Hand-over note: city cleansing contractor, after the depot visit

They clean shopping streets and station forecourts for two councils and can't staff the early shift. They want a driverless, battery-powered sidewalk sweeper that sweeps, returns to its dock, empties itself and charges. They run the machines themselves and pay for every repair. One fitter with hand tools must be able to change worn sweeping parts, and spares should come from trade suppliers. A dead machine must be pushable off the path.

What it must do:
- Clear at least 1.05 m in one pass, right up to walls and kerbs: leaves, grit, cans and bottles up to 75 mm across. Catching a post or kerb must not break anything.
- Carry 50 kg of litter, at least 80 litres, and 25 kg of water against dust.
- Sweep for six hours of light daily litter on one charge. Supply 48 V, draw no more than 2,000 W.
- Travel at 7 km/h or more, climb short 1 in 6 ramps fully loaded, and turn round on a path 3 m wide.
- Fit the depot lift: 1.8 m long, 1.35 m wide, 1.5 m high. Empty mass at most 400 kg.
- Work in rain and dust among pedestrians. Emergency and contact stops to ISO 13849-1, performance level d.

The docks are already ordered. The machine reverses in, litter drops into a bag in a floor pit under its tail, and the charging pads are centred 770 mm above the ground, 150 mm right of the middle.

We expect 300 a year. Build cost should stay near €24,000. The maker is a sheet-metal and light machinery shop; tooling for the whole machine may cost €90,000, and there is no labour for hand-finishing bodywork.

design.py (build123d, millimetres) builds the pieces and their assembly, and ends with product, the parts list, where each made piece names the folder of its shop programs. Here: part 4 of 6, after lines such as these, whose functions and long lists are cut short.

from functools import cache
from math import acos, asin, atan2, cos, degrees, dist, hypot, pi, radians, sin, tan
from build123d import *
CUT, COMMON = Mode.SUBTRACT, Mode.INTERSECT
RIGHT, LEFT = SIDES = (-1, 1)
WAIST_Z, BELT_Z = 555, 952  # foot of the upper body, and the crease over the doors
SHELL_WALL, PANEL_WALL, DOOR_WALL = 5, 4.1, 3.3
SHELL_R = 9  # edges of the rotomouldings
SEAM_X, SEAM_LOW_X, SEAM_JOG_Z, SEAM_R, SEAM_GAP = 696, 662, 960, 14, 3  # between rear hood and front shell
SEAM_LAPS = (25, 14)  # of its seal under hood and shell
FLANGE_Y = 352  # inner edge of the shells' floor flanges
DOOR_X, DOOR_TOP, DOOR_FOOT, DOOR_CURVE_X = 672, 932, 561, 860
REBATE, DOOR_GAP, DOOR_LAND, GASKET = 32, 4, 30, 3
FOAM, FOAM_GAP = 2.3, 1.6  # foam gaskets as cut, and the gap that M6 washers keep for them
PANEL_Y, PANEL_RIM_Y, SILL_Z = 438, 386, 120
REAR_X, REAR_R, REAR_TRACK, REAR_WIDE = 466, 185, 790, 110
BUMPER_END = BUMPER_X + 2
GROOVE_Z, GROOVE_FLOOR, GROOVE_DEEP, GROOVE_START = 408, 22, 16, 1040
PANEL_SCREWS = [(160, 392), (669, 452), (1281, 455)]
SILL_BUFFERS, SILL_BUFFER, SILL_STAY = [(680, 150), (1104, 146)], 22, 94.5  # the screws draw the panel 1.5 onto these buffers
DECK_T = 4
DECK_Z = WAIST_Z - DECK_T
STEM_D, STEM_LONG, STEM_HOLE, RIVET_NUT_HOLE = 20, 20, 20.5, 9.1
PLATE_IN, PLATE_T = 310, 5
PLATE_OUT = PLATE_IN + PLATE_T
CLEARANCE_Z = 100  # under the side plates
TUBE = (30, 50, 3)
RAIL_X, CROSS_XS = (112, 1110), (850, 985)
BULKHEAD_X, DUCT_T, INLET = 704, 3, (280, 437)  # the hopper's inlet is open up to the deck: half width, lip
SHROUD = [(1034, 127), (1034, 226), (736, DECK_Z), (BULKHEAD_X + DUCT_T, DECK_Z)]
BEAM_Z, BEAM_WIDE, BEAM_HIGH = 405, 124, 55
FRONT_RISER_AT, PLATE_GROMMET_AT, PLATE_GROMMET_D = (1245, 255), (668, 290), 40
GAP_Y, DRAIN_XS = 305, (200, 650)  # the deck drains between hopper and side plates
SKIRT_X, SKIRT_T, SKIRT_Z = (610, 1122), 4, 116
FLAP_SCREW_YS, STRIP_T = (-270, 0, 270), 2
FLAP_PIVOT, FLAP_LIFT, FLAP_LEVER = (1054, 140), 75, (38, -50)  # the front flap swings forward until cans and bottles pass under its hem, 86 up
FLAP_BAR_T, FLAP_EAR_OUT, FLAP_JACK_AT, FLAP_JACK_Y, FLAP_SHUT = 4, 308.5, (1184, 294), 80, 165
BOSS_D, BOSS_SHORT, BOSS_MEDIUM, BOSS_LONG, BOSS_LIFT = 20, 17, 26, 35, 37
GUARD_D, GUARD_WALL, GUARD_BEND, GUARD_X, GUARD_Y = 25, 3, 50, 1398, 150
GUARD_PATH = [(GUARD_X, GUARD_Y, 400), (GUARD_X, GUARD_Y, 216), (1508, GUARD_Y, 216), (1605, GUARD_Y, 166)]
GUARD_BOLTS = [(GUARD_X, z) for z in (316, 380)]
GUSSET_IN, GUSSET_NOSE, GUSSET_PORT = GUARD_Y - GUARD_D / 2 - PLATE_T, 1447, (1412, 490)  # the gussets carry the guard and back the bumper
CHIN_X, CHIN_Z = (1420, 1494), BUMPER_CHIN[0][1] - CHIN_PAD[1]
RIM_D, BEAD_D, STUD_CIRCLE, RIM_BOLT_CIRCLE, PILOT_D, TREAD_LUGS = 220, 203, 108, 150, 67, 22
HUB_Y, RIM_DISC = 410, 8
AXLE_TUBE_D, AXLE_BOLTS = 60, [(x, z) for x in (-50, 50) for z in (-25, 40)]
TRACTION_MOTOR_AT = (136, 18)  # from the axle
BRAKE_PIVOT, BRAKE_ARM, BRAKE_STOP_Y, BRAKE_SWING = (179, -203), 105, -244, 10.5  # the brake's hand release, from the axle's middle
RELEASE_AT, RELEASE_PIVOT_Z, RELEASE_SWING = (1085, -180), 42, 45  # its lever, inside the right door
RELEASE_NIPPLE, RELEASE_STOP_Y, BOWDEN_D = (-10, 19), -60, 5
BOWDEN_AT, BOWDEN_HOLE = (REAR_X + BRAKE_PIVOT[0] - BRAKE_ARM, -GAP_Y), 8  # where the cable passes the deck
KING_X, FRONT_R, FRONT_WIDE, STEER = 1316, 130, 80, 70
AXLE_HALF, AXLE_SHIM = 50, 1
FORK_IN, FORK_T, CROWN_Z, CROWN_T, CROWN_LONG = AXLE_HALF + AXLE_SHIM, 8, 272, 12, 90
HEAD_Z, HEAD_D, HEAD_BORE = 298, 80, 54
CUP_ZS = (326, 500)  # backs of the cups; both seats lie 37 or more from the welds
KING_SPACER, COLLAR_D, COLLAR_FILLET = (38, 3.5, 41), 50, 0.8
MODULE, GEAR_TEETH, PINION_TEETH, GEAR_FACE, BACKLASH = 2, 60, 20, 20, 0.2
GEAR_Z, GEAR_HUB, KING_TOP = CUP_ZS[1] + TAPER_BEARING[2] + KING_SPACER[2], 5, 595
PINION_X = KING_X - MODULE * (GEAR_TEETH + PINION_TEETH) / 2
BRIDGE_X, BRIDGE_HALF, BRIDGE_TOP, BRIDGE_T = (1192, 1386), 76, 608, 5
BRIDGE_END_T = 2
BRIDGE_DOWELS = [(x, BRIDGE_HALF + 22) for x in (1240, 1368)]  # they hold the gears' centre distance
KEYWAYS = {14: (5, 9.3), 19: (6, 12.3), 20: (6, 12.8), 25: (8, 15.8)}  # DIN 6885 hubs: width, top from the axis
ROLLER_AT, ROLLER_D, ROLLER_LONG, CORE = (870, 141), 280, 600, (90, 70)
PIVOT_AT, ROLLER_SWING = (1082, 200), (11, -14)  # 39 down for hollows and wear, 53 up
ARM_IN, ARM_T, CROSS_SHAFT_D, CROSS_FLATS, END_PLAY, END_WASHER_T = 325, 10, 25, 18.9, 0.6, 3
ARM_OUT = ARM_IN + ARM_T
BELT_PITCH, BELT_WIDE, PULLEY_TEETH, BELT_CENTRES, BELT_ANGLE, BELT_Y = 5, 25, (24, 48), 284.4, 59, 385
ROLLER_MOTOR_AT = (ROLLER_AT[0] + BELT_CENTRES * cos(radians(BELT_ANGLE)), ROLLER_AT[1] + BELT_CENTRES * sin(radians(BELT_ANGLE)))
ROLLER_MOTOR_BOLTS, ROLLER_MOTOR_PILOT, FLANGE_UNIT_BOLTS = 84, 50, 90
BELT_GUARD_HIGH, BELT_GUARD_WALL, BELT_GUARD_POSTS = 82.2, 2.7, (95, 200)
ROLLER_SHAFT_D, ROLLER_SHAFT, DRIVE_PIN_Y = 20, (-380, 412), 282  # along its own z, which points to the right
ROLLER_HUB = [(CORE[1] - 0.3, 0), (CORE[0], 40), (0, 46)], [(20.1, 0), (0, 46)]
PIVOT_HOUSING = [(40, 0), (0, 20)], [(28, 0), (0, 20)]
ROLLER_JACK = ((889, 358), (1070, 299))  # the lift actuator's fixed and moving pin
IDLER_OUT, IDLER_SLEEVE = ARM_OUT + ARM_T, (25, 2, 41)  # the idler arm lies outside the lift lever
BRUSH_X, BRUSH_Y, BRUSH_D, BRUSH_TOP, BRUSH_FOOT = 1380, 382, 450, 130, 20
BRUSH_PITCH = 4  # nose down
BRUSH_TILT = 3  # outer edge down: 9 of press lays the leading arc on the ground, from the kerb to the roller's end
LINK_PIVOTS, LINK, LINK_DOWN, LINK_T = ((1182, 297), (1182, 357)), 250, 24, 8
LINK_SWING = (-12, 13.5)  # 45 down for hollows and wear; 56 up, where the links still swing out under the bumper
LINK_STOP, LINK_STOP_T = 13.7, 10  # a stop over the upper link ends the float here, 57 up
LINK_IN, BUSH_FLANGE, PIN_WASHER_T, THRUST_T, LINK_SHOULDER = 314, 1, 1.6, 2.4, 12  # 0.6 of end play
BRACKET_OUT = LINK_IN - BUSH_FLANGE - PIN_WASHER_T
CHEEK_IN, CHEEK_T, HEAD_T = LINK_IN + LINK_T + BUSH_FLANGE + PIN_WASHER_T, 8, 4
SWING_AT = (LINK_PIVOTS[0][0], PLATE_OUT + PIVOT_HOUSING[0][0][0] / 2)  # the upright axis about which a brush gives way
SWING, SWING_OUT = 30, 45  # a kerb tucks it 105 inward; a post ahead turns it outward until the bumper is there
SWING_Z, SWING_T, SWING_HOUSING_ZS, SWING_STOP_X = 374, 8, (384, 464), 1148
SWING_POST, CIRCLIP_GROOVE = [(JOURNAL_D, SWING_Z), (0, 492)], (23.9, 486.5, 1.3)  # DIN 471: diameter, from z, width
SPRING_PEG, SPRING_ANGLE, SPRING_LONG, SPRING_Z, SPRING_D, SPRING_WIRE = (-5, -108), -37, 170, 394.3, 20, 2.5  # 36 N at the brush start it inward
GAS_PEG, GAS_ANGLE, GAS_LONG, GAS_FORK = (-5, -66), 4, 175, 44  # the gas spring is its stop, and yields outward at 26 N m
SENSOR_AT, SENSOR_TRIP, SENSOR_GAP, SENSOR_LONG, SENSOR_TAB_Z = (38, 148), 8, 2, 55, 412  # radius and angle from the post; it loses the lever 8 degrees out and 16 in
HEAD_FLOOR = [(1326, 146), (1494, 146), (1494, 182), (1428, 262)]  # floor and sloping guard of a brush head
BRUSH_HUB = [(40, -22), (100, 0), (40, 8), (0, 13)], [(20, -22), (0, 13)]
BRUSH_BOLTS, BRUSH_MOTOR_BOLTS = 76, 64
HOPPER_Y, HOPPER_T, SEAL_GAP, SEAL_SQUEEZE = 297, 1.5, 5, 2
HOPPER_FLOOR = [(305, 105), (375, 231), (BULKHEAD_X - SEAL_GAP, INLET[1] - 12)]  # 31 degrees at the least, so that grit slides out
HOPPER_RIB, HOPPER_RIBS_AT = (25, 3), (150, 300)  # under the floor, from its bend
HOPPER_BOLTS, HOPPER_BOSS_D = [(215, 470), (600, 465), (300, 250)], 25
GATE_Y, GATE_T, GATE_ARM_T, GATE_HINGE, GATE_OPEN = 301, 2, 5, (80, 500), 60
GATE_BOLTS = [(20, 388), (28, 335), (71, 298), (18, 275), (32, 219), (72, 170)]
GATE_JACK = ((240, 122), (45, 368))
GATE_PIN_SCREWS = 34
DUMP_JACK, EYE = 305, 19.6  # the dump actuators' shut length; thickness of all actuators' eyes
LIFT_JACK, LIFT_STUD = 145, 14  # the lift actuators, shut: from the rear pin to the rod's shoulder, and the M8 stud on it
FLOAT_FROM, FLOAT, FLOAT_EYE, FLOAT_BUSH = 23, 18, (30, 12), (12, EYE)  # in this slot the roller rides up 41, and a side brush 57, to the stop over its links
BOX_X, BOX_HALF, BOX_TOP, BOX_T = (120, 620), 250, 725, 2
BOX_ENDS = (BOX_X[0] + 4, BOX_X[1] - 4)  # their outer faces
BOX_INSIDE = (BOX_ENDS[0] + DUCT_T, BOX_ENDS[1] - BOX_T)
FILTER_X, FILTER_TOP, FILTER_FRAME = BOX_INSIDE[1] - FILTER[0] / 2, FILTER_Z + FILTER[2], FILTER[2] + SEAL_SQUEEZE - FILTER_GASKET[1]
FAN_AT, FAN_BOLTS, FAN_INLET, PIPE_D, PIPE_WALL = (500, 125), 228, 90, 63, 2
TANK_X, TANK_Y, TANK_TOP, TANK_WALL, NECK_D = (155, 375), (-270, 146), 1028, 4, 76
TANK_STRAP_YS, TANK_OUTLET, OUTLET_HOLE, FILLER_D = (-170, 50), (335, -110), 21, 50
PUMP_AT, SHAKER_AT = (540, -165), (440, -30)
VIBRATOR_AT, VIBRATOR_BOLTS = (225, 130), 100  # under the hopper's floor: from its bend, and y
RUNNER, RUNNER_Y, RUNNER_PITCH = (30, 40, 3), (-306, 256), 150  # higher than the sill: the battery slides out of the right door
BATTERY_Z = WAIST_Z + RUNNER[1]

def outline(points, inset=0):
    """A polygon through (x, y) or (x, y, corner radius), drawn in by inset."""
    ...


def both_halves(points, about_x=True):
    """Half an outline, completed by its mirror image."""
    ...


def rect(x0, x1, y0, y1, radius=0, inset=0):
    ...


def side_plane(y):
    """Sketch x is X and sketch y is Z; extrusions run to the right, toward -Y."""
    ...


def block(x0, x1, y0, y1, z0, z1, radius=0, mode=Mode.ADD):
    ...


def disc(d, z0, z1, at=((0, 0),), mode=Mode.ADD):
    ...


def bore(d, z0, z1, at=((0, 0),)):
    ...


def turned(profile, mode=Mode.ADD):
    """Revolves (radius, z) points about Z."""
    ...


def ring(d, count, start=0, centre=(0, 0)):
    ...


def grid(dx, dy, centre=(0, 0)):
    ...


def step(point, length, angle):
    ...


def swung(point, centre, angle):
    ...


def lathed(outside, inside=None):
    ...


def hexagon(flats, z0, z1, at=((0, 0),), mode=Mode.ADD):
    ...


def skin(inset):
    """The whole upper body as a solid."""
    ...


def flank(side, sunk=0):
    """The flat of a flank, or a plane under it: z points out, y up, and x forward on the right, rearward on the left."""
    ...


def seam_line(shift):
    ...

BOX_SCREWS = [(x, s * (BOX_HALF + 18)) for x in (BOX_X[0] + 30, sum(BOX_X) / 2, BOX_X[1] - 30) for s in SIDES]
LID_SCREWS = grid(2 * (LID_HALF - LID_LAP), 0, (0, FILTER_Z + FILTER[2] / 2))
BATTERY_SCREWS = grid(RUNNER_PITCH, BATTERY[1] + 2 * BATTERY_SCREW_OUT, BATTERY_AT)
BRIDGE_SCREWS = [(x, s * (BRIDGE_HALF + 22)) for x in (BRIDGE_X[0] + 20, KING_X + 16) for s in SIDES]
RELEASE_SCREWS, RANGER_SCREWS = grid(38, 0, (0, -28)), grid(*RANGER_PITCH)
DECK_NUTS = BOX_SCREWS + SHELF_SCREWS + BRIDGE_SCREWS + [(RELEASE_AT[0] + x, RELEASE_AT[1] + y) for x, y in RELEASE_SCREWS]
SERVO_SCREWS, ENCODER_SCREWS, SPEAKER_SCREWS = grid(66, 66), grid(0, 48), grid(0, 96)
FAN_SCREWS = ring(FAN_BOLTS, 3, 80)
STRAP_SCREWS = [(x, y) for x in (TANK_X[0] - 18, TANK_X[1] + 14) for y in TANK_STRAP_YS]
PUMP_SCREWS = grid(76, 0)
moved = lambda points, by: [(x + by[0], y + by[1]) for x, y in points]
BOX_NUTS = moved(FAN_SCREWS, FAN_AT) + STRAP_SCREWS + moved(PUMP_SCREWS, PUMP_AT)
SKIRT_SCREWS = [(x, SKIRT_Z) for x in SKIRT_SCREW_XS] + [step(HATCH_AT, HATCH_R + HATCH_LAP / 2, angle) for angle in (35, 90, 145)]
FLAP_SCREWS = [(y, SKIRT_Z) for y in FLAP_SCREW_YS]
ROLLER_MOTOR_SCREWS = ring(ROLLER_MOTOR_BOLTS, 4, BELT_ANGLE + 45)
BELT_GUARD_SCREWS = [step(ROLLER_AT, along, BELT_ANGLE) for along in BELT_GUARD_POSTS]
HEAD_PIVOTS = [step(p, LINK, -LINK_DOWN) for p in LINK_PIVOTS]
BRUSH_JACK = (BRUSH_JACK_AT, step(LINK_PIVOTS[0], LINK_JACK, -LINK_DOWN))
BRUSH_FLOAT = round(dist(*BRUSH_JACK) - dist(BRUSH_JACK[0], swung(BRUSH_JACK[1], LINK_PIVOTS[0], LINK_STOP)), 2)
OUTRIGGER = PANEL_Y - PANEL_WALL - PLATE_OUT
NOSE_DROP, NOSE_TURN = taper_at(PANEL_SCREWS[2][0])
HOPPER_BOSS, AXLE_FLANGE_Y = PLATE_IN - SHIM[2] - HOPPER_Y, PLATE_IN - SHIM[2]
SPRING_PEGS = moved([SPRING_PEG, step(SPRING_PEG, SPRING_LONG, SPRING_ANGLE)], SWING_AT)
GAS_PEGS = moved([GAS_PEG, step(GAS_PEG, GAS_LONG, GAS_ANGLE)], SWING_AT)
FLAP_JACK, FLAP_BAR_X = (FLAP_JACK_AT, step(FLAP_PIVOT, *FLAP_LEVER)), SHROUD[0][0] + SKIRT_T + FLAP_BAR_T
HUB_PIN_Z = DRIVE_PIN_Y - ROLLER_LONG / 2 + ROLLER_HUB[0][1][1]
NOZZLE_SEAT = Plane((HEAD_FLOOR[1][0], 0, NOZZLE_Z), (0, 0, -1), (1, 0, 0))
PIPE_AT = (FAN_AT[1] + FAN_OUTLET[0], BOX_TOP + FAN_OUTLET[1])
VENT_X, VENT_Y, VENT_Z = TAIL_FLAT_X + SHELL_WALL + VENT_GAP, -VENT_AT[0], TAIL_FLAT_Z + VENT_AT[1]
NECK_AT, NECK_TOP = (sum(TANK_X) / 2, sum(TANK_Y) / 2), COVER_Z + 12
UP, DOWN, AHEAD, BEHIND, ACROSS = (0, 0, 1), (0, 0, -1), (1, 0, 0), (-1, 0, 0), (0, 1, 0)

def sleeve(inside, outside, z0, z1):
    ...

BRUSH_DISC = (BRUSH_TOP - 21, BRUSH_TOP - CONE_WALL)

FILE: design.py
def make_seam_seal():
    between = lambda a, b: Plane.XZ * outline(seam_line(a) + seam_line(b)[::-1])
    with BuildPart() as lip:  # laps under the hood's edge, and under the front shell's roof and door posts: it leads water off to the flanks
        add(skin(SHELL_WALL))
        roof_lap = [(SEAM_X + SEAM_LAPS[1], 1120), (SEAM_X + SEAM_LAPS[1], SEAM_JOG_Z + 70), (SEAM_X, SEAM_JOG_Z + 70)]
        hood_lap = [(SEAM_LOW_X - SEAM_LAPS[0], WAIST_Z + 30), (SEAM_LOW_X - SEAM_LAPS[0], SEAM_JOG_Z + SEAM_LAPS[0]), (SEAM_X - SEAM_LAPS[0], SEAM_JOG_Z + SEAM_LAPS[0]), (SEAM_X - SEAM_LAPS[0], 1120)]
        extrude(Plane.XZ * outline(hood_lap + roof_lap + seam_line(0)[-2::-1]), 500, both=True, mode=COMMON)
        for s in SIDES:
            extrude(flank(s, REBATE + SHELL_WALL) * rect(*sorted((-s * SEAM_LOW_X, -s * (SEAM_LOW_X + SEAM_LAPS[1]))), DOOR_FOOT + DOOR_LAND, DOOR_TOP - DOOR_LAND), -20)
    with BuildPart() as seal:  # 4.5 thick, drawn as squeezed into the seam
        add(skin(0))
        extrude(between(-SEAM_GAP / 2, SEAM_GAP / 2), 500, both=True, mode=COMMON)
        add(lip.part)
        inside = [(385, WAIST_Z - 30), (372, BELT_Z), (385, 1010, 20), (325, 1068, 80), (0, 1086, 900)]
        extrude(Plane.YZ.offset(SEAM_X) * outline(both_halves(inside, about_x=False)), 70, both=True, mode=CUT)
        split(bisect_by=Plane.XY.offset(WAIST_Z + SHELL_R))
    return seal.part


# ======== Standard fasteners

BUTTON_HEADS = {3: (5.7, 1.65, 2), 4: (7.6, 2.2, 2.5), 5: (9.5, 2.75, 3), 6: (10.5, 3.3, 4), 8: (14, 4.4, 5)}  # ISO 7380: head, height, socket
HEXAGONS = {6: (10, 4), 8: (13, 5.3), 10: (16, 6.4), 12: (18, 7.5)}  # ISO 4017: flats, head height


def button_screw(d, long):
    head, high, socket = BUTTON_HEADS[d]
    with BuildPart() as screw:
        turned([(0, -long), (d / 2 - 0.4, -long), (d / 2, 0.4 - long), (d / 2, 0), (head / 2, 0), (head / 2, high * 0.45, high * 0.5), (head / 4, high), (0, high)])
        hexagon(socket, high * 0.3, high, mode=CUT)
    return screw.part


def hex_bolt(d, long):
    with BuildPart() as bolt:
        disc(d, -long, 0)
        hexagon(HEXAGONS[d][0], 0, HEXAGONS[d][1])
    return bolt.part


def hex_nut(d, high, collar=0):
    with BuildPart() as nut:
        hexagon(HEXAGONS[d][0], 0, high)
        if collar:
            disc(HEXAGONS[d][0] - 1.5, high, collar)
        bore(d, 0, max(high, collar))
    return nut.part


def shoulder_screw(long):
    with BuildPart() as screw:  # ISO 7379, shoulder 10, M8
        turned([(0, -13), (4, -13), (4, -2.8), (3.1, -2.8), (3.1, 0), (5, 0), (5, long), (8, long), (8, long + 7, 1), (0, long + 7)])
        hexagon(5, long + 3, long + 7, mode=CUT)
    return screw.part


def make_link_pin():
    return shoulder_screw(LINK_SHOULDER)


def make_actuator_pin():
    return shoulder_screw(20)


def make_lock_nut_m6():
    return hex_nut(6, 5.2, 7)


def make_lock_nut_m8():
    return hex_nut(8, 6.8, 9.2)


def make_nut_m8():
    return hex_nut(8, 6.8)


def make_wheel_nut():
    return hex_nut(12, 10.8)


def make_end_washer():
    return sleeve(8.4, 30, 0, END_WASHER_T)


def make_washer_m6():
    return sleeve(6.4, 12, 0, FOAM_GAP)


def make_washer_m10():
    return sleeve(10.5, 20, 0, 2)


def make_hinge_washer():
    return sleeve(4.3, 12, 0, 1)


def make_panel_washer():
    return sleeve(8.4, 16, 0, 1.6)


def make_pin_washer():
    return sleeve(8.4, 16, 0, PIN_WASHER_T)


def make_post_washer():
    return sleeve(CROSS_SHAFT_D + 0.1, 35, 0, 1)


def make_axle_shim():
    return sleeve(10.5, 28, 0, AXLE_SHIM)


def make_circlip():
    with BuildPart() as clip:
        disc(28.7, 0, 1.2, [(0, 0.6)])
        block(-6.1, 6.1, -16.1, -10, 0, 1.2, 1.5)
        bore(CIRCLIP_GROOVE[0], 0, 1.2)
        block(-2.1, 2.1, -17, 0, 0, 1.2, mode=CUT)
        bore(2, 0, 1.2, grid(8.2, 0, (0, -13.7)))
    return clip.part


def make_dowel():
    with BuildPart() as pin:
        lathed([(6, 0), (0, 12)])
    return pin.part


def make_wing_screw():
    with BuildPart() as screw:  # DIN 316, M6 x 20
        turned([(0, -20), (3, -20), (3, 0), (6.5, 0), (5.5, 8), (0, 8)])
        extrude(Plane.XZ * outline(both_halves([(5, 1), (16.5, 8, 4), (16.5, 17, 4), (9, 17, 4), (3, 7)], about_x=False)), 1.65, both=True)
    return screw.part


def make_set_screw():
    with BuildPart() as screw:
        disc(6, -6, 0)
        hexagon(3, -2, 0, mode=CUT)
    return screw.part


def make_rivet_nut():
    with BuildPart() as nut:  # its small head and the bulge behind the wall are left off
        disc(RIVET_NUT_HOLE, -14, 0)
        bore(6, -14, 0)
        bore(7.2, -6.5, 0)
    return nut.part


def make_clinch_nut():
    with BuildPart() as nut:
        disc(8.7, 0, 2)
        disc(6.4, -0.9, 0)
        bore(5, -1, 2)
    return nut.part


def make_hinge_rivet():
    with BuildPart() as rivet:
        turned([(0, -10.4), (3, -10.4, 2), (3.5, -8), (2, -8), (2, 0), (3.5, 0), (3, 2.4, 2), (0, 2.4)])
    return rivet.part


def make_bolt_m8x16():
    return hex_bolt(8, 16)


def make_bolt_m8x30():
    return hex_bolt(8, 30)


def make_bolt_m8x45():
    return hex_bolt(8, 45)


def make_bolt_m10x20():
    return hex_bolt(10, 20)


def make_bolt_m10x25():
    return hex_bolt(10, 25)


def make_screw_m3x6():
    return button_screw(3, 6)


def make_screw_m4x8():
    return button_screw(4, 8)


def make_screw_m4x12():
    return button_screw(4, 12)


def make_screw_m5x10():
    return button_screw(5, 10)


def make_screw_m5x12():
    return button_screw(5, 12)


def make_screw_m5x14():
    return button_screw(5, 14)


def make_screw_m6x10():
    return button_screw(6, 10)


def make_screw_m6x12():
    return button_screw(6, 12)


def make_screw_m6x16():
    return button_screw(6, 16)


def make_screw_m6x20():
    return button_screw(6, 20)


def make_screw_m6x25():
    return button_screw(6, 25)


def make_screw_m8x20():
    return button_screw(8, 20)


# ======== Where every copy goes, and in which order

# Metal threads without a lock nut take medium threadlocker, except wing screws and those of panels, hatch and broom doors; it is not listed as a join
PLACES, BODIES, ORDER, JOINS, JOINTS, LOOPS, DRIVES, STOPS = {}, {"chassis": []}, [], [], [], [], [], []
SPRINGS, FOLLOWERS, BOWDENS = [], [], []
HAND = {RIGHT: "right", LEFT: "left"}


def copy(piece, place, body="chassis"):
    PLACES.setdefault(piece, []).append(place.location if isinstance(place, Plane) else place)
    name = f"{piece}-{len(PLACES[piece])}"
    BODIES.setdefault(body, []).append(name)
    return name


def put(copies, way=None, travel=60, **how):
    ORDER.append({"put": copies, **({"from": [round(v, 5) for v in way], "travel": travel} if way else {}), **how})
    return copies


def fit(piece, place, way=None, travel=60, body="chassis", **joins):
    """Places one copy in a step of its own; joins name the copies that it is welded, glued or pressed to."""
    name = put([copy(piece, place, body)], way, travel)[0]
    JOINS.extend([name, other, how] for how, others in joins.items() for other in ([others] if isinstance(others, str) else others))
    return name


def fasten(piece, frame, points=((0, 0),), z=0, body="chassis", flip=False, travel=30):
    """Screws, nuts or washers at points of a frame, coming against its z or, flipped, along it."""
    frame = frame.location if isinstance(frame, Plane) else frame
    places = [frame * Pos(x, y, z) * Rot(180 * flip, 0, 0) for x, y in points]
    return put([copy(piece, place, body) for place in places], normal(places[0]), travel)


def normal(place):
    return tuple((place * Pos(Z=1)).position - place.position)


def built_aside(name, first, way=None, travel=60, **how):
    """The steps from number first on are a sub-assembly, which then goes in as one."""
    ORDER[first:] = [{"group": name, "steps": ORDER[first:]}]
    put(["@" + name], way, travel, **how)


def plate_at(side, y, t):
    """Places a flat piece that is drawn in side view between y and y + t on that side."""
    return side_plane(y + t if side == LEFT else -y).location


def facing(side, y, at=(0, 0)):
    """A frame at a point of the side view, with z pointing out on that side."""
    return Plane((at[0], side * y, at[1]), AHEAD, (0, side, 0)).location


def sideways(piece, side, y, points, body="chassis", flip=False, travel=30):
    return fasten(piece, facing(side, y), [(x, -side * z) for x, z in points], 0, body, flip, travel)


def hinge(name, on, at, axis, **more):
    JOINTS.append({"name": name, "type": "hinge", "on": on, "moves": name, "at": list(at), "axis": list(axis), **more})


def drive(joint, by, rated, peak, speed, brake=False, **more):
    DRIVES.append({"joint": joint, "by": by[:2], "rated": rated, "peak": peak, "speed": speed, "brake": brake, **more})


def actuator(name, pieces, shut, pins, pivot, swing, y, on, speed, way=None, motor=1, newtons=1500, **more):
    """A screw actuator between two pins, in the plane y. The moving pin swings about the pivot, from one angle to the other."""
    fixed, moving = (Vector(x, y, z) for x, z in pins)
    along = (moving - fixed).normalized()
    frame = Plane(fixed, Vector(ACROSS).cross(along) * motor, along).location
    unit = put([copy(pieces[0], frame, name + " tilt"), copy(pieces[1], frame * Pos(Z=dist(*pins) - shut), name)], way, 80)
    hinge(name + " tilt", on, fixed, ACROSS)
    travel = [round(dist(pins[0], swung(pins[1], pivot, angle)) - dist(*pins), 1) + 0.0 for angle in swing]
    JOINTS.append({"name": name, "type": "slide", "on": name + " tilt", "moves": name, "at": list(fixed), "axis": list(along), "range": sorted(travel), **more})
    drive(name, unit, newtons, newtons, speed, True)  # no brake: its screw locks itself
    STROKE[name], FRAME[name] = travel[1], frame
    return moving, along


def dump_actuator(side):
    """Runs only in the dock. It opens with its full force; in closing, its bridge limits it to 270 N, and the pair to 130 N at the gate's lip."""
    name, y = HAND[side] + " dump", PLATE_OUT + BOSS_MEDIUM
    moving, _ = actuator(name, ("Dump actuator", "Dump rod"), DUMP_JACK, GATE_JACK, GATE_HINGE, (0, -GATE_OPEN), side * (y + 10), "chassis", 11, (0, side, 0))
    for at, body in zip(GATE_JACK, ("chassis", "gate")):
        sideways("Actuator pin", side, y, [at], body, travel=40)
    LOOPS.append({"between": [name, "gate"], "at": list(moving), "axis": ACROSS})

def broom_lift(broom, pins, pivot, swing, side, seats, bodies, out, limit=None):
    """An actuator with a slotted eye. out: 1 if it hangs outside its pins' seats and pushes the broom up, -1 if it hangs inside them and pulls.
    limit: where the float ends before its slot does, and the two copies that meet there."""
    name, floating, way, first = broom + " lift", broom + " float", (0, side * out, 0), len(ORDER)
    rest = FLOAT_FROM + FLOAT * (out < 0)
    moving, along = actuator(name, ("Lift actuator", "Lift rod"), LIFT_JACK + rest, pins, pivot, swing, side * (seats[0] + 10 * out), bodies[0], 7, motor=out, after={floating: 0})
    end = fit("Float eye", Plane(moving - along * rest, along, way).offset(-FLOAT_EYE[1] / 2), tuple(along), 30, name)
    bush = fit("Float bush", facing(side * out, out * seats[1] + EYE - BUSH_FLANGE, pins[1]), way, 30, floating)
    built_aside(name, first, way, 80)
    for at, y, body in zip(pins, seats, bodies):
        sideways("Actuator pin", side, y, [at], body, out < 0, 40)
    highest, touching = limit or (FLOAT, [bush, end])
    JOINTS.append({"name": floating, "type": "slide", "on": name, "moves": floating, "at": list(moving), "axis": list(along * out), "range": [0, highest], "after": {name: 0}, "holds_by": "load"})
    STOPS.extend({"joint": floating, "at": at, "between": between} for at, between in ((0, [bush, end]), (highest, touching)))
    LOOPS.append({"between": [floating, bodies[1]], "at": list(moving), "axis": ACROSS})


def shims(side, points):
    for x, z in sorted(points, key=lambda p: -p[1]):
        fit("Shim", Plane((x, side * PLATE_IN, z), UP, (0, -side, 0)), DOWN, z - CLEARANCE_Z + 20)


STROKE, FRAME, HOUSINGS = {}, {}, {}
RANGER_SEAT = Plane((GUSSET_NOSE, 0, GROOVE_Z), ACROSS, AHEAD)


def sensor_seat(side):
    x, y = step(SWING_AT, *SENSOR_AT)
    return Pos(x, side * y) * Rot(Z=180 * (side == RIGHT))


def weld_chassis():
    """MIG welded in a jig, with each pair of pivot housings on a mandrel, then powder coated."""
    deck = fit("Deck", Pos(Z=DECK_Z))
    plates = [fit("Side plate", plate_at(s, PLATE_IN, PLATE_T), DOWN, weld=deck) for s in SIDES]
    tube_z = DECK_Z - TUBE[1] / 2
    for x in CROSS_XS:
        fit("Cross member", facing(RIGHT, -PLATE_IN, (x, tube_z)), DOWN, 460, weld=[deck, *plates])
    fit("Bulkhead", Plane.YZ.offset(BULKHEAD_X), DOWN, 460, weld=[deck, *plates])
    fit("Shroud", Pos(), DOWN, 470, weld=[deck, *plates])
    tube = fit("Headstock", Pos(KING_X, 0), DOWN, 270, weld=deck)
    beam = fit("Steering beam", Pos(), DOWN, 200, weld=[tube, *plates])
    gussets = [fit("Nose gusset", plate_at(s, GUSSET_IN, PLATE_T), AHEAD, 110, weld=[deck, beam]) for s in SIDES]
    fit("Chin plate", Pos(Z=CHIN_Z - DECK_T), DOWN, weld=gussets)
    fit("Ranger plate", RANGER_SEAT.offset(-DECK_T), AHEAD, weld=gussets)
    fit("Flap hanger", plate_at(LEFT, FLAP_JACK_Y, LINK_T), DOWN, 200, weld=beam)
    runners = [fit("Battery runner", Plane((x, RUNNER_Y[0], WAIST_Z + RUNNER[1] / 2), BEHIND, ACROSS), UP, weld=deck) for x, _ in BATTERY_SCREWS[::2]]
    fit("Lift boss", facing(LEFT, PLATE_OUT, ROLLER_JACK[0]), ACROSS, weld=plates[1])
    for s, plate in zip(SIDES, plates):
        out = (0, s, 0)
        seats = [facing(s, ARM_IN - END_PLAY - 21.5, PIVOT_AT)] + [Pos(SWING_AT[0], s * SWING_AT[1], z) * Rot(Z=-90 * s) for z in SWING_HOUSING_ZS]
        HOUSINGS[s] = [fit("Pivot housing", seat, out, weld=plate) for seat in seats]
        fit("Sensor tab", sensor_seat(s) * Pos(Z=SENSOR_TAB_Z), out, weld=plate)
        fit("Medium boss", facing(s, PLATE_OUT, GATE_JACK[0]), out, weld=plate)
        fit("Sill stay", facing(s, PLATE_OUT + SILL_STAY, SILL_BUFFERS[1]), out, weld=plate)
        for at in PANEL_SCREWS[:2] + SILL_BUFFERS[:1]:
            fit("Outrigger", facing(s, PLATE_OUT + OUTRIGGER, at), out, weld=plate)
        fit("Front outrigger", nose_screw_seat(s).offset(-PANEL_WALL), out, weld=plate)
        fit("Bumper stay", Plane((BUMPER_END - PLATE_T * (s == LEFT), 0, 0), out, (s, 0, 0)), out, 110, weld=[deck, plate])
        fit("Rail", Plane((RAIL_X[0], s * (PLATE_OUT + TUBE[0] / 2), tube_z), ACROSS, AHEAD), out, 110, weld=[deck, plate])
    rivet_nuts(deck, Pos(Z=WAIST_Z), DECK_NUTS, False)
    for runner, points in zip(runners, (BATTERY_SCREWS[:2], BATTERY_SCREWS[2:])):
        rivet_nuts(runner, Pos(Z=BATTERY_Z), points, False)
    fit("Plate grommet", facing(LEFT, GUSSET_IN, GUSSET_PORT), ACROSS, 20)
    for s in SIDES:
        fit("Plate grommet", facing(s, PLATE_IN, PLATE_GROMMET_AT), (0, s, 0), 20)
        for at, long in zip(SILL_BUFFERS, (OUTRIGGER, SILL_STAY)):
            sideways("Sill buffer", s, PLATE_OUT + long, [at])


def fit_guard():
    fit("Bumper ranger", RANGER_SEAT, AHEAD)
    fasten("Screw M4x8", RANGER_SEAT, RANGER_SCREWS, 4, travel=50)
    first, (knee, nose) = len(ORDER), (Vector(x, 0, z) for x, _, z in GUARD_PATH[2:])
    slope = (nose - knee).normalized()
    guard = fit("Front guard", Pos())
    fit("Safety edge", Plane(nose - slope * GUARD_BEND, slope, slope.cross(Vector(ACROSS))), tuple(slope), 90, glue=guard)
    built_aside("guard", first, DOWN, 180)
    for s in SIDES:
        sideways("Bolt M8x45", s, GUARD_Y + GUARD_D / 2, GUARD_BOLTS, travel=50)
        sideways("Lock nut M8", s, GUSSET_IN, GUARD_BOLTS, flip=True)


def nose_screw_seat(side):
    x, z = PANEL_SCREWS[2]
    return Plane((x, side * (PANEL_Y - NOSE_DROP), z), (cos(NOSE_TURN), -side * sin(NOSE_TURN), 0), (sin(NOSE_TURN), side * cos(NOSE_TURN), 0))


def fit_hopper():
    first = len(ORDER)  # TIG welded
    floor = fit("Hopper floor", Pos())
    sides = [fit("Hopper side", plate_at(s, HOPPER_Y - HOPPER_T, HOPPER_T), (0, s, 0), weld=floor) for s in SIDES]
    bend, lip = (Vector(x, 0, z) for x, z in HOPPER_FLOOR[1:])
    for along in HOPPER_RIBS_AT:
        fit("Hopper rib", Plane(bend, (0, RIGHT, 0), lip - bend).offset(along), DOWN, 300, weld=floor)
    fit("Hopper back", Pos(), BEHIND, 100, weld=sides)
    for s, side in zip(SIDES, sides):
        for at in HOPPER_BOLTS:
            fit("Hopper boss", facing(s, HOPPER_Y, at), (0, s, 0), weld=side)
    slope = (lip - bend).normalized()
    under = Plane(bend + slope * VIBRATOR_AT[0] + Vector(0, VIBRATOR_AT[1], 0), ACROSS, Vector(ACROSS).cross(slope))
    JOINS.extend([boss, floor, "weld"] for boss in fasten("Hopper boss", under, grid(VIBRATOR_BOLTS, 0)))
    fasten("Hopper vibrator", under, z=HOPPER_BOSS)
    fasten("Bolt M8x16", under, grid(VIBRATOR_BOLTS, 0), HOPPER_BOSS + 6)
    fit("Hopper seal", Pos(), (1, 0, 1), 30, glue=sides)
    fit("Gate seal", Pos(), (-1, 0, -1), 30, glue=sides)
    built_aside("hopper", first, DOWN, 470)
    for s in SIDES:
        shims(s, HOPPER_BOLTS)
        sideways("Bolt M8x16", s, PLATE_OUT, HOPPER_BOLTS)
    first = len(ORDER)
    gate = fit("Gate skin", Pos(), body="gate")
    for s in SIDES:
        fit("Gate side", plate_at(s, GATE_Y - GATE_T, GATE_T), (0, s, 0), body="gate", weld=gate)
    for s in SIDES:
        start = len(ORDER)
        arm = fit("Gate arm", plate_at(s, GATE_Y, GATE_ARM_T), body="gate")
        fit("Long boss", facing(s, GATE_Y + GATE_ARM_T, GATE_JACK[1]), (0, s, 0), body="gate", weld=arm)
        fit("Gate bush", facing(s, GATE_Y + GATE_ARM_T, GATE_HINGE), (0, s, 0), body="gate", press=arm)
        built_aside(HAND[s] + " gate arm", start, (0, s, 0))
        sideways("Screw M6x16", s, GATE_Y + GATE_ARM_T, GATE_BOLTS, "gate")
        sideways("Lock nut M6", s, GATE_Y - GATE_T, GATE_BOLTS, "gate", True)
    built_aside("dump gate", first, (-1, 0, -0.4), 350)
    hinge("gate", "chassis", (GATE_HINGE[0], 0, GATE_HINGE[1]), ACROSS)
    for s in SIDES:
        fit("Gate pin", facing(s, PLATE_OUT, GATE_HINGE), (0, s, 0))
        sideways("Screw M5x10", s, PLATE_OUT + 4, grid(0, GATE_PIN_SCREWS, GATE_HINGE))
        dump_actuator(s)


BRAKE_SEAT = Pos(REAR_X + BRAKE_PIVOT[0], BRAKE_PIVOT[1], REAR_R + TRACTION_MOTOR_AT[1])


def fit_brake_release():
    """Held toward the door, the lever keeps the brake off, so that a dead robot can be pushed; let go, it springs back and the brake falls in."""
    seat, starboard = Pos(*RELEASE_AT, WAIST_Z), (0, RIGHT, 0)
    pair = put([copy("Release base", seat), copy("Release lever", seat, "brake release")], UP)
    fasten("Screw M6x20", seat, RELEASE_SCREWS, 3)
    fit("Bowden grommet", Pos(*BOWDEN_AT, WAIST_Z), UP, 20, press="Deck-1")
    hinge("brake release", "chassis", (seat * Pos(Z=RELEASE_PIVOT_Z)).position, AHEAD, range=[0, RELEASE_SWING], holds_by=pair)
    nipple, stop = (list((seat * Pos(0, y, RELEASE_NIPPLE[1])).position) for y in (RELEASE_NIPPLE[0], RELEASE_STOP_Y))
    (x, y, z), lane = (BRAKE_SEAT * Pos(-BRAKE_ARM, -2.5)).position, (20 - FLANGE_Y, WAIST_Z + BOWDEN_D / 2 + 0.3)
    sheath = [(stop, starboard), ([stop[0] - 80, *lane], BEHIND), ([x + 230, *lane], BEHIND), ([x + 60, lane[0] + 12, WAIST_Z + 55], (-1, -0.2, 0)),
              ([x, -GAP_Y, WAIST_Z], DOWN), ([x, -GAP_Y, z + 55], DOWN), ([x, BRAKE_STOP_Y - 5, z], ACROSS)]
    BOWDENS.append({"d": BOWDEN_D, "finish": "black plastic", "through": [["brake release", nipple, starboard], *[["chassis", *p] for p in sheath], ["brake arm", [x, y, z], ACROSS]]})


def fit_rear_axle():
    hubs = {s: facing(s, 0, (REAR_X, REAR_R)) * Rot(Z=-8) for s in SIDES}
    axle, _, *shafts = put([copy("Transaxle", Pos(REAR_X, 0, REAR_R)), copy("Brake arm", BRAKE_SEAT, "brake arm")] + [copy("Half shaft", hubs[s], HAND[s] + " wheel") for s in SIDES], DOWN, 220)
    hinge("brake arm", "chassis", BRAKE_SEAT.position, UP, range=[0, BRAKE_SWING])
    for s, shaft in zip(SIDES, shafts):
        wheel = HAND[s] + " wheel"
        shims(s, moved(AXLE_BOLTS, (REAR_X, REAR_R)))
        sideways("Bolt M10x20", s, PLATE_OUT, moved(AXLE_BOLTS, (REAR_X, REAR_R)))
        put([copy(piece, hubs[s], wheel) for piece in ("Rear rim", "Rear tyre", "Rim bolts")], (0, s, 0), 130)
        fasten("Wheel nut", hubs[s], ring(STUD_CIRCLE, 5), HUB_Y + RIM_DISC, wheel)
        hinge(wheel, "chassis", (REAR_X, s * 300, REAR_R), ACROSS)
        drive(wheel, [axle, shaft], 30, 100, 690, True, **{"with": HAND[-s] + " wheel"})  # one motor and one brake, through the differential


def fit_steering():
    king, body = Pos(KING_X, 0), "steering"
    cups = [king * Pos(Z=CUP_ZS[0]) * Rot(180, 0, 0), king * Pos(Z=CUP_ZS[1])]
    for bearing, place, way in zip(("Lower", "Kingpin"), cups, (DOWN, UP)):
        cup, cone = put([copy(bearing + " cup", place), copy(bearing + " cone", place, body)], way)
        JOINS.append([cup, "Headstock-1", "press"])
    fit("Kingpin seal", king * Pos(Z=HEAD_Z), DOWN, press="Headstock-1")
    first = len(ORDER)
    crown = fit("Fork crown", king * Pos(Z=CROWN_Z), body=body)
    pin = fit("Kingpin", king, UP, body=body, weld=crown, press="Lower cone-1")
    for s in SIDES:
        fit("Fork leg", king * plate_at(s, FORK_IN, FORK_T), DOWN, body=body, weld=crown)
    start, centre = len(ORDER), (KING_X, FRONT_R)
    axle = fit("Front axle", facing(RIGHT, 0, centre), body=body)
    for s in SIDES:
        seat = facing(s, FRONT_WIDE / 2 - 14, centre)
        outer, inner = put([copy("Wheel bearing outer", seat, "front wheel"), copy("Wheel bearing inner", seat, body)], (0, s, 0))
        JOINS.extend([[outer, "Front wheel-1", "press"], [inner, axle, "press"]])
        fit("Axle spacer", facing(s, FRONT_WIDE / 2, centre), (0, s, 0), body=body)
        if s == RIGHT:
            fit("Front wheel", facing(RIGHT, 0, centre), ACROSS, 100, "front wheel")
    built_aside("wheel on its axle", start, DOWN, 170)
    for s in SIDES:
        fit("Axle shim", facing(s, AXLE_HALF, centre), DOWN, 150, body)
        sideways("Bolt M10x25", s, FORK_IN + FORK_T, [centre], body)
    built_aside("fork", first, DOWN, 320)
    fit("Kingpin spacer", king * Pos(Z=GEAR_Z - KING_SPACER[2]), UP, 90, body)
    fit("Gear key", king, AHEAD, 20, body)
    fit("Steering gear", king * Pos(Z=GEAR_Z), UP, body=body)
    fit("Kingpin nut", king * Pos(Z=GEAR_Z + GEAR_HUB + GEAR_FACE), UP, body=body)
    fit("Encoder magnet", king * Pos(Z=KING_TOP - 3), UP, body=body, glue=pin)
    JOINS.extend([dowel, "Deck-1", "press"] for dowel in fasten("Dowel", Pos(), BRIDGE_DOWELS, DECK_Z))
    first, servo = len(ORDER), Pos(PINION_X, 0, BRIDGE_TOP)
    mesh = Rot(Z=180 / PINION_TEETH)
    bridge = fit("Steering bridge", Pos())
    for x in (BRIDGE_X[0] + 2, BRIDGE_X[1] - 2 - BRIDGE_END_T):
        fit("Bridge end", Plane.YZ.offset(x), DOWN, weld=bridge)
    motor = put([copy("Steering servo", servo), copy("Servo shaft", servo * mesh, "steering pinion")], UP)
    fasten("Screw M5x14", servo, SERVO_SCREWS, 8)
    seat = Pos(PINION_X, 0, GEAR_Z + GEAR_HUB) * mesh
    fit("Steering pinion", seat, DOWN, body="steering pinion")
    fasten("Set screw", seat * Pos(Z=27) * Rot(0, 90, 0), z=KEYWAYS[14][1] - 0.3 + 6, body="steering pinion")
    fit("Steering encoder", king * Pos(Z=BRIDGE_TOP), UP)
    fasten("Screw M4x8", king, ENCODER_SCREWS, BRIDGE_TOP + 4)
    built_aside("steering drive", first, UP)
    fasten("Screw M6x20", Pos(), BRIDGE_SCREWS, WAIST_Z + BRIDGE_T)
    hinge(body, "chassis", (KING_X, 0, sum(CUP_ZS) / 2), UP, range=[-STEER, STEER])
    hinge("steering pinion", "chassis", servo.position, UP)
    hinge("front wheel", body, (KING_X, 0, FRONT_R), ACROSS)
    drive(body, motor, 55, 80, 60)


def fit_flaps():
    """The rear flap is fixed. The front one is lifted when the cameras see coarse litter, or a sweep ends."""
    face = Plane((BULKHEAD_X, 0, 0), (0, RIGHT, 0), BEHIND)
    fit("Flap", face, DOWN, 40)
    fit("Flap strip", face.offset(SKIRT_T), DOWN, 40)
    fasten("Screw M6x20", face, FLAP_SCREWS, -DUCT_T, flip=True)
    fasten("Lock nut M6", face, FLAP_SCREWS, SKIRT_T + STRIP_T)
    first, face, body = len(ORDER), Plane.YZ.offset(SHROUD[0][0]), "flap"
    bar = fit("Flap bar", face.offset(SKIRT_T), body=body)
    fit("Flap lever", plate_at(LEFT, FLAP_JACK_Y, LINK_T), AHEAD, body=body, weld=bar)
    ears = [fit("Flap ear", plate_at(s, FLAP_EAR_OUT - LINK_T, LINK_T), AHEAD, body=body, weld=bar) for s in SIDES]
    for s, ear in zip(SIDES, ears):
        fit("Link bush", facing(s, FLAP_EAR_OUT, FLAP_PIVOT), (0, s, 0), body=body, press=ear)
    fit("Flap", face, BEHIND, body=body)
    fit("Flap strip", face.offset(-STRIP_T), BEHIND, body=body)
    fasten("Screw M6x20", face, FLAP_SCREWS, -STRIP_T, body, True)
    fasten("Lock nut M6", face, FLAP_SCREWS, SKIRT_T + FLAP_BAR_T, body)
    built_aside("front flap", first, DOWN, 80)
    for s in SIDES:
        sideways("Link pin", s, PLATE_IN, [FLAP_PIVOT], flip=True)
        sideways("Nut M8", s, PLATE_OUT, [FLAP_PIVOT])
    hinge(body, "chassis", (FLAP_PIVOT[0], 0, FLAP_PIVOT[1]), (0, RIGHT, 0))
    moving, _ = actuator("flap lift", ("Flap actuator", "Flap rod"), FLAP_SHUT, FLAP_JACK, FLAP_PIVOT, (0, FLAP_LIFT), FLAP_JACK_Y - 10, "chassis", 30, (0, RIGHT, 0), newtons=150)
    for at, on in zip(FLAP_JACK, ("chassis", body)):
        sideways("Actuator pin", LEFT, FLAP_JACK_Y, [at], on, True, 40)
    LOOPS.append({"between": ["flap lift", body], "at": list(moving), "axis": ACROSS})


def fit_roller():
    arms, axis = "roller arms", facing(RIGHT, 0, ROLLER_AT)
    for s in SIDES:
        fit("Pivot bush", facing(s, ARM_IN - END_PLAY - 1.5, PIVOT_AT), (0, s, 0), press=HOUSINGS[s][0])
    fit("Cross shaft", facing(RIGHT, 0, PIVOT_AT), (0, RIGHT, 0), 700, arms)
    first = len(ORDER)
    shaft = fit("Roller shaft", axis, body="roller")
    fit("Roller hub", facing(RIGHT, DRIVE_PIN_Y - HUB_PIN_Z, ROLLER_AT), (0, RIGHT, 0), 170, "roller")
    fit("Drive pin", Plane((ROLLER_AT[0] - CORE[0] / 2, -DRIVE_PIN_Y, ROLLER_AT[1]), z_dir=AHEAD), AHEAD, 200, "roller", press=shaft)
    fit("Roller brush", axis, ACROSS, 700, "roller")
    fit("Idler hub", facing(LEFT, DRIVE_PIN_Y - HUB_PIN_Z, ROLLER_AT), ACROSS, 170, "roller")
    fit("Idler sleeve", facing(LEFT, DRIVE_PIN_Y - HUB_PIN_Z + ROLLER_HUB[0][-1][1], ROLLER_AT), ACROSS, 90, "roller")
    built_aside("roller on its shaft", first, ACROSS, 800)  # through the left hatch; for a change of broom, shaft and drive stay in
    for s in SIDES:
        fit("Side skirt", plate_at(s, PLATE_OUT, SKIRT_T), (0, s, 0), 130)
        fit("Broom door", plate_at(s, PLATE_OUT + SKIRT_T, STRIP_T), (0, s, 0), 130)
        sideways("Screw M5x12", s, PLATE_OUT + SKIRT_T + STRIP_T, SKIRT_SCREWS)
        first, outside = len(ORDER), IDLER_OUT if s == LEFT else ARM_OUT
        if s == LEFT:
            lever = fit("Lift lever", plate_at(s, ARM_IN, ARM_T), body=arms)
            fit("Short boss", facing(s, ARM_OUT, ROLLER_JACK[1]), ACROSS, body=arms, weld=lever)
            built_aside("lever", first, ACROSS, 120)
            first = len(ORDER)
            fit("Idler arm", plate_at(s, ARM_OUT, ARM_T), body=arms)
        else:
            arm = fit("Roller arm", plate_at(s, ARM_IN, ARM_T), body=arms)
            for at in BELT_GUARD_SCREWS:
                fit("Guard post", facing(s, ARM_OUT, at), (0, s, 0), body=arms, weld=arm)
        unit = facing(s, outside, ROLLER_AT)
        put([copy("Flange unit", unit, arms), copy("Flange unit ring", unit * Rot(Z=-90 * s), "roller")], (0, s, 0))
        fasten("Washer M10", unit, grid(FLANGE_UNIT_BOLTS, 0), 12, arms)
        fasten("Bolt M10x25", unit, grid(FLANGE_UNIT_BOLTS, 0), 14, arms)
        if s == RIGHT:
            flange = facing(s, ARM_IN, ROLLER_MOTOR_AT)
            motor = put([copy("Roller motor", flange, arms), copy("Roller motor shaft", flange, "roller motor")], ACROSS, 90)
            fasten("Washer M6", flange, ROLLER_MOTOR_SCREWS, ARM_T, arms)
            fasten("Screw M6x20", flange, ROLLER_MOTOR_SCREWS, ARM_T + 1.6, arms)
        built_aside(HAND[s] + " roller arm", first, (0, s, 0), 260)
        sideways("End washer", s, outside, [PIVOT_AT], arms)
        sideways("Bolt M8x16", s, outside + END_WASHER_T, [PIVOT_AT], arms)
        fasten("Set screw", unit * Pos(Z=29) * Rot(90 * s, 0, 0), z=16, body="roller")
    fit("Pulley key", axis, AHEAD, 20, "roller")
    small, large = facing(RIGHT, BELT_Y, ROLLER_MOTOR_AT), facing(RIGHT, BELT_Y, ROLLER_AT)
    for piece, place, body, hub, d in (("Motor pulley", small, "roller motor", -1, 19), ("Roller pulley", large, "roller", 1, 20)):
        fit(piece, place, (0, RIGHT, 0), body=body)
        fasten("Set screw", place * Pos(Z=20.5 * hub) * Rot(-90, 0, 0), z=d / 2 + 6, body=body, travel=15)
    put([copy("Roller belt", large * Rot(Z=BELT_ANGLE), arms)], in_place="wound")  # slipped on endless while the motor is slid back
    fit("Belt guard", facing(RIGHT, ARM_OUT), (0, RIGHT, 0), 100, arms)
    sideways("Panel washer", RIGHT, ARM_OUT + BELT_GUARD_HIGH, BELT_GUARD_SCREWS, arms)
    sideways("Screw M8x20", RIGHT, ARM_OUT + BELT_GUARD_HIGH + 1.6, BELT_GUARD_SCREWS, arms)
    hinge(arms, "chassis", (PIVOT_AT[0], 0, PIVOT_AT[1]), ACROSS)
    hinge("roller", arms, axis.position, (0, RIGHT, 0))
    hinge("roller motor", arms, flange.position, (0, RIGHT, 0))
    drive("roller", motor, 14, 28, 3000)
    broom_lift("roller", ROLLER_JACK, PIVOT_AT, ROLLER_SWING, LEFT, (PLATE_OUT + BOSS_LIFT, ARM_OUT + BOSS_SHORT), ("chassis", arms), 1)


def link_pins(side, y, points, body, out):
    """Shoulder screws through a thrust washer, a link and a hardened washer, into the plate whose face is at y."""
    sideways("Thrust washer", side, y + out * (PIN_WASHER_T + LINK_SHOULDER - THRUST_T), points, body, out < 0)
    sideways("Link pin", side, y + out * PIN_WASHER_T, points, body, out < 0)


def centre_swing(s, swing):
    """A coil spring draws the swing lever outward onto a stronger gas spring, so the brush holds its place and gives way to either side."""
    top, gas, over_the_beam = SWING_Z + SWING_T + PIN_WASHER_T, HAND[s] + " gas spring", dict(path=[[0, 0, 100], [350, 0, 0]])
    (hook, anchor), (peg, foot) = pairs = [[Vector(x, s * y, SPRING_Z) for x, y in pegs] for pegs in (SPRING_PEGS, GAS_PEGS)]
    for moving, _ in pairs:
        put([copy("Pin washer", Pos(moving.X, moving.Y, top - PIN_WASHER_T), swing)], **over_the_beam)
    along = (peg - foot).normalized()
    frame = Plane(foot, Vector(UP).cross(along), along)
    _, ram = put([copy("Gas spring", frame, gas + " tilt"), copy("Gas spring rod", frame, gas)], (0, -s, 0), 60)
    bush = put([copy("Float bush", Pos(peg.X, peg.Y, top + EYE - BUSH_FLANGE), swing)], **over_the_beam)[0]
    spring = fit("Swing spring", Plane(hook, UP, anchor - hook), BEHIND, 30)
    for pin, (moving, fixed) in zip(("Link pin", "Actuator pin"), pairs):
        put([copy(pin, Pos(moving.X, moving.Y, top), swing)], **over_the_beam)
        put([copy(pin, Pos(fixed.X, fixed.Y, BEAM_Z) * Rot(180, 0, 0))], path=[[0, 0, -60], [0, -s * 30, 0], [350, 0, 0]])
        fasten("Nut M8", Pos(fixed.X, fixed.Y), z=BEAM_Z + PLATE_T, travel=70)
    SPRINGS.append({"copy": spring, "from": [swing, list(hook)], "to": ["chassis", list(anchor)]})
    hinge(gas + " tilt", "chassis", foot, UP)
    stroke = round(dist(GAS_PEGS[1], swung(GAS_PEGS[0], SWING_AT, SWING_OUT)) - GAS_LONG, 1)
    JOINTS.append({"name": gas, "type": "slide", "on": gas + " tilt", "moves": gas, "at": list(foot), "axis": list(along), "range": [stroke, 0]})
    LOOPS.append({"between": [gas, swing], "type": "slot", "at": list(peg), "axis": UP, "along": list(along)})
    FOLLOWERS.append({"joint": gas, "between": [ram, bush], "toward": 1})


def fit_side_brush(s):
    hand, out, inward = HAND[s], (0, s, 0), (0, -s, 0)
    swing, head, brush, links = hand + " swing", hand + " head", hand + " brush", (hand + " lower link", hand + " upper link")
    first, seat, post = len(ORDER), HEAD_FLOOR[0][1] + HEAD_T, Pos(SWING_AT[0], s * SWING_AT[1])
    flange = Pos(BRUSH_X, s * BRUSH_Y, seat) * Rot(0, BRUSH_PITCH, 0) * Rot(-s * BRUSH_TILT, 0, 0)
    hub, below = flange * Pos(Z=-seat), [-v for v in normal(flange)]
    floor = fit("Head floor", hub * Pos(X=-BRUSH_X), body=head)
    fit("Head cheek", plate_at(s, CHEEK_IN, CHEEK_T), inward, body=head, weld=floor)
    nose = hub * Pos(X=-BRUSH_X) * NOZZLE_SEAT.location
    fasten("Nozzle", nose, body=head)
    fasten("Nozzle nut", nose, z=-HEAD_T, body=head, flip=True)
    sideways("Pin washer", s, CHEEK_IN, HEAD_PIVOTS, head, True)
    for body, pivot, end in zip(links, LINK_PIVOTS, HEAD_PIVOTS):
        start = len(ORDER)
        link = fit("Brush link", plate_at(s, LINK_IN, LINK_T) * Pos(*pivot) * Rot(Z=-LINK_DOWN), body=body)
        if body == links[0]:
            fit("Medium boss", facing(s, LINK_IN - BOSS_MEDIUM, BRUSH_JACK[1]), inward, body=body, weld=link)
        fit("Link bush", facing(s, LINK_IN, pivot) * Rot(180, 0, 0), inward, body=body, press=link)
        fit("Link bush", facing(s, LINK_IN + LINK_T, end), out, body=body, press=link)
        built_aside(body, start, inward)
        hinge(body, swing, (pivot[0], s * (LINK_IN + LINK_T / 2), pivot[1]), ACROSS)
    link_pins(s, CHEEK_IN, HEAD_PIVOTS, head, -1)
    start, jack_y = len(ORDER), BRACKET_OUT - SWING_T - BOSS_SHORT
    lever = fit("Swing lever", post * Pos(Z=SWING_Z + SWING_T * (s == RIGHT)) * Rot(180 * (s == RIGHT), 0, 0), body=swing)
    fit("Swing post", post, UP, body=swing, weld=lever)
    bracket = fit("Swing bracket", plate_at(s, BRACKET_OUT - SWING_T, SWING_T), DOWN, body=swing, weld=lever)
    stop = fit("Link stop", plate_at(s, BRACKET_OUT, LINK_STOP_T), out, body=swing, weld=[bracket, lever])
    fit("Short boss", facing(s, jack_y, BRUSH_JACK[0]), inward, body=swing, weld=bracket)
    sideways("Pin washer", s, BRACKET_OUT, LINK_PIVOTS, swing)
    built_aside(swing, start, inward, 90)
    link_pins(s, BRACKET_OUT, LINK_PIVOTS, swing, 1)
    motor = put([copy("Brush motor", flange, head), copy("Brush motor shaft", flange, brush)], normal(flange), 180)
    fasten("Screw M6x16", flange, ring(BRUSH_MOTOR_BOLTS, 4, 45), -4, head, True)
    fit("Brush hub", hub * Pos(Z=BRUSH_TOP), below, body=brush)
    end = BRUSH_TOP + BRUSH_HUB[0][0][1]
    fasten("End washer", hub, z=end, body=brush, flip=True)
    fasten("Bolt M8x16", hub, z=end - END_WASHER_T, body=brush, flip=True)
    fit("Brush guard", hub, below, body=brush)
    fit("Side brush", hub, below, 110, brush)
    fasten("Bolt M8x30", hub, ring(BRUSH_BOLTS, 3, 60), BRUSH_DISC[0], brush, True, 40)
    broom_lift(brush, BRUSH_JACK, LINK_PIVOTS[0], LINK_SWING, s, (jack_y, LINK_IN - BOSS_MEDIUM), (swing, links[0]), -1, (BRUSH_FLOAT, [stop, link]))
    ORDER[first:] = [{"group": brush + " unit", "steps": ORDER[first:]}]
    top = SWING_HOUSING_ZS[1] + PIVOT_HOUSING[0][-1][1]
    fit("Pivot bush", post * Pos(Z=SWING_HOUSING_ZS[0]) * Rot(180, 0, 0), DOWN, press=HOUSINGS[s][1])
    over_the_top = dict(path=[[0, 0, 25], [0, s * 110, 0]])
    JOINS.append([*put([copy("Pivot bush", post * Pos(Z=top))], **over_the_top), HOUSINGS[s][2], "press"])
    start = len(ORDER)
    fit("Swing sensor", sensor_seat(s) * Pos(Z=SWING_Z + SWING_T + SENSOR_GAP))
    fasten("Sensor nut", sensor_seat(s), z=SENSOR_TAB_Z + DECK_T)
    built_aside(swing + " sensor", start, UP, 40)
    fasten("Sensor nut", sensor_seat(s), z=SENSOR_TAB_Z, flip=True, travel=40)
    put([f"@{brush} unit"], DOWN, 130)
    put([copy("Post washer", post * Pos(Z=CIRCLIP_GROOVE[1] - 1), swing)], **over_the_top)
    JOINS.append([*put([copy("Circlip", post * Pos(Z=CIRCLIP_GROOVE[1] + 0.05), swing)], **over_the_top), handed("Swing post", s), "snap"])
    centre_swing(s, swing)
    hinge(swing, "chassis", (post * Pos(Z=(SWING_HOUSING_ZS[0] + top) / 2)).position, (0, 0, -s), range=[-SWING_OUT, SWING])
    STOPS.extend({"joint": swing, "at": at, "between": [lever, handed("Side plate", s)]} for at in (-SWING_OUT, SWING))
    low, high = ((x, s * (LINK_IN + LINK_T / 2), z) for x, z in HEAD_PIVOTS)
    hinge(head, links[0], low, ACROSS)
    LOOPS.append({"between": [links[1], head], "at": high, "axis": ACROSS})
    hinge(brush, head, flange.position, Vector(below) * s)
    drive(brush, motor, 7, 14, 660)

def panel_fitting(piece, seat, wall=SHELL_WALL):
    """A lamp or sensor whose stem goes through a wall and takes a nut behind it."""
    name = fasten(piece, seat, travel=wall + 30)[0]
    fasten("Panel nut", seat, z=-wall - 0.01, flip=True, travel=35)
    return name


def fit_air_and_water():
    fit("Box gasket", Pos(Z=WAIST_Z), UP, glue="Deck-1")
    fasten("Washer M6", Pos(), BOX_SCREWS, WAIST_Z)
    first = len(ORDER)
    box = fit("Filter box", Pos())
    JOINS.extend([nut, box, "press"] for nut in fasten("Clinch nut", Pos(), BOX_NUTS, BOX_TOP - BOX_T, flip=True))
    start = len(ORDER)
    seat = fit("Filter seat", Pos(Z=FILTER_TOP), weld=box)
    for turn in (0, 180):
        fit("Filter ledge", Pos(sum(BOX_INSIDE) / 2, 0) * Rot(Z=turn), DOWN, weld=seat)
    built_aside("filter track", start, DOWN, 120)
    ends = [fit(piece, Plane.YZ.offset(x), way, weld=[box, seat]) for piece, x, way in (("Filter box mouth", BOX_ENDS[0], BEHIND), ("Filter box end", BOX_INSIDE[1], AHEAD))]
    flange = fit("Exhaust flange", Pos(), BEHIND, weld=ends[0])
    rivet_nuts(ends[0], Plane.YZ.offset(BOX_ENDS[0]), LID_SCREWS)
    panel_fitting("Shaker", Plane((*SHAKER_AT, BOX_TOP - BOX_T), AHEAD, DOWN), BOX_T)
    built_aside("filter housing", first, UP, 90)
    fasten("Screw M6x20", Pos(), BOX_SCREWS, WAIST_Z + FOAM_GAP + BOX_T)
    top = Pos(*FAN_AT, BOX_TOP)
    fan = put([copy("Fan", top), copy("Impeller", top, "fan")], UP)
    fasten("Screw M5x10", top, FAN_SCREWS, 4)
    hinge("fan", "chassis", (*FAN_AT, BOX_TOP + 100), UP)
    drive("fan", fan, 0.25, 0.5, 36000)
    tank = fit("Water tank", Pos(), UP)
    for y in TANK_STRAP_YS:
        fit("Tank strap", Pos(0, y), UP, 340, tie=tank)  # drawn tight by its buckle
    fasten("Screw M5x10", Pos(), STRAP_SCREWS, BOX_TOP + 2)
    fit("Tank cap", Pos(*NECK_AT, NECK_TOP), UP, snap=tank)
    outlet = Plane((*TANK_OUTLET, TANK_TOP))
    rubber = fit("Tank grommet", outlet.offset(-TANK_WALL), UP, 20, press=tank)
    fit("Tank outlet", outlet.offset(2.5), UP, 320, press=rubber)
    fit("Exhaust pipe", Plane((0, *PIPE_AT), z_dir=AHEAD), BEHIND, 370, glue=[fan[0], flange])  # socket joints with sealant
    fit("Vent seal", Plane((VENT_X, VENT_Y, VENT_Z), z_dir=BEHIND), BEHIND, glue=flange)
    fit("Pump", Pos(*PUMP_AT, BOX_TOP), UP)
    fasten("Screw M5x10", Pos(*PUMP_AT), PUMP_SCREWS, BOX_TOP + 4)
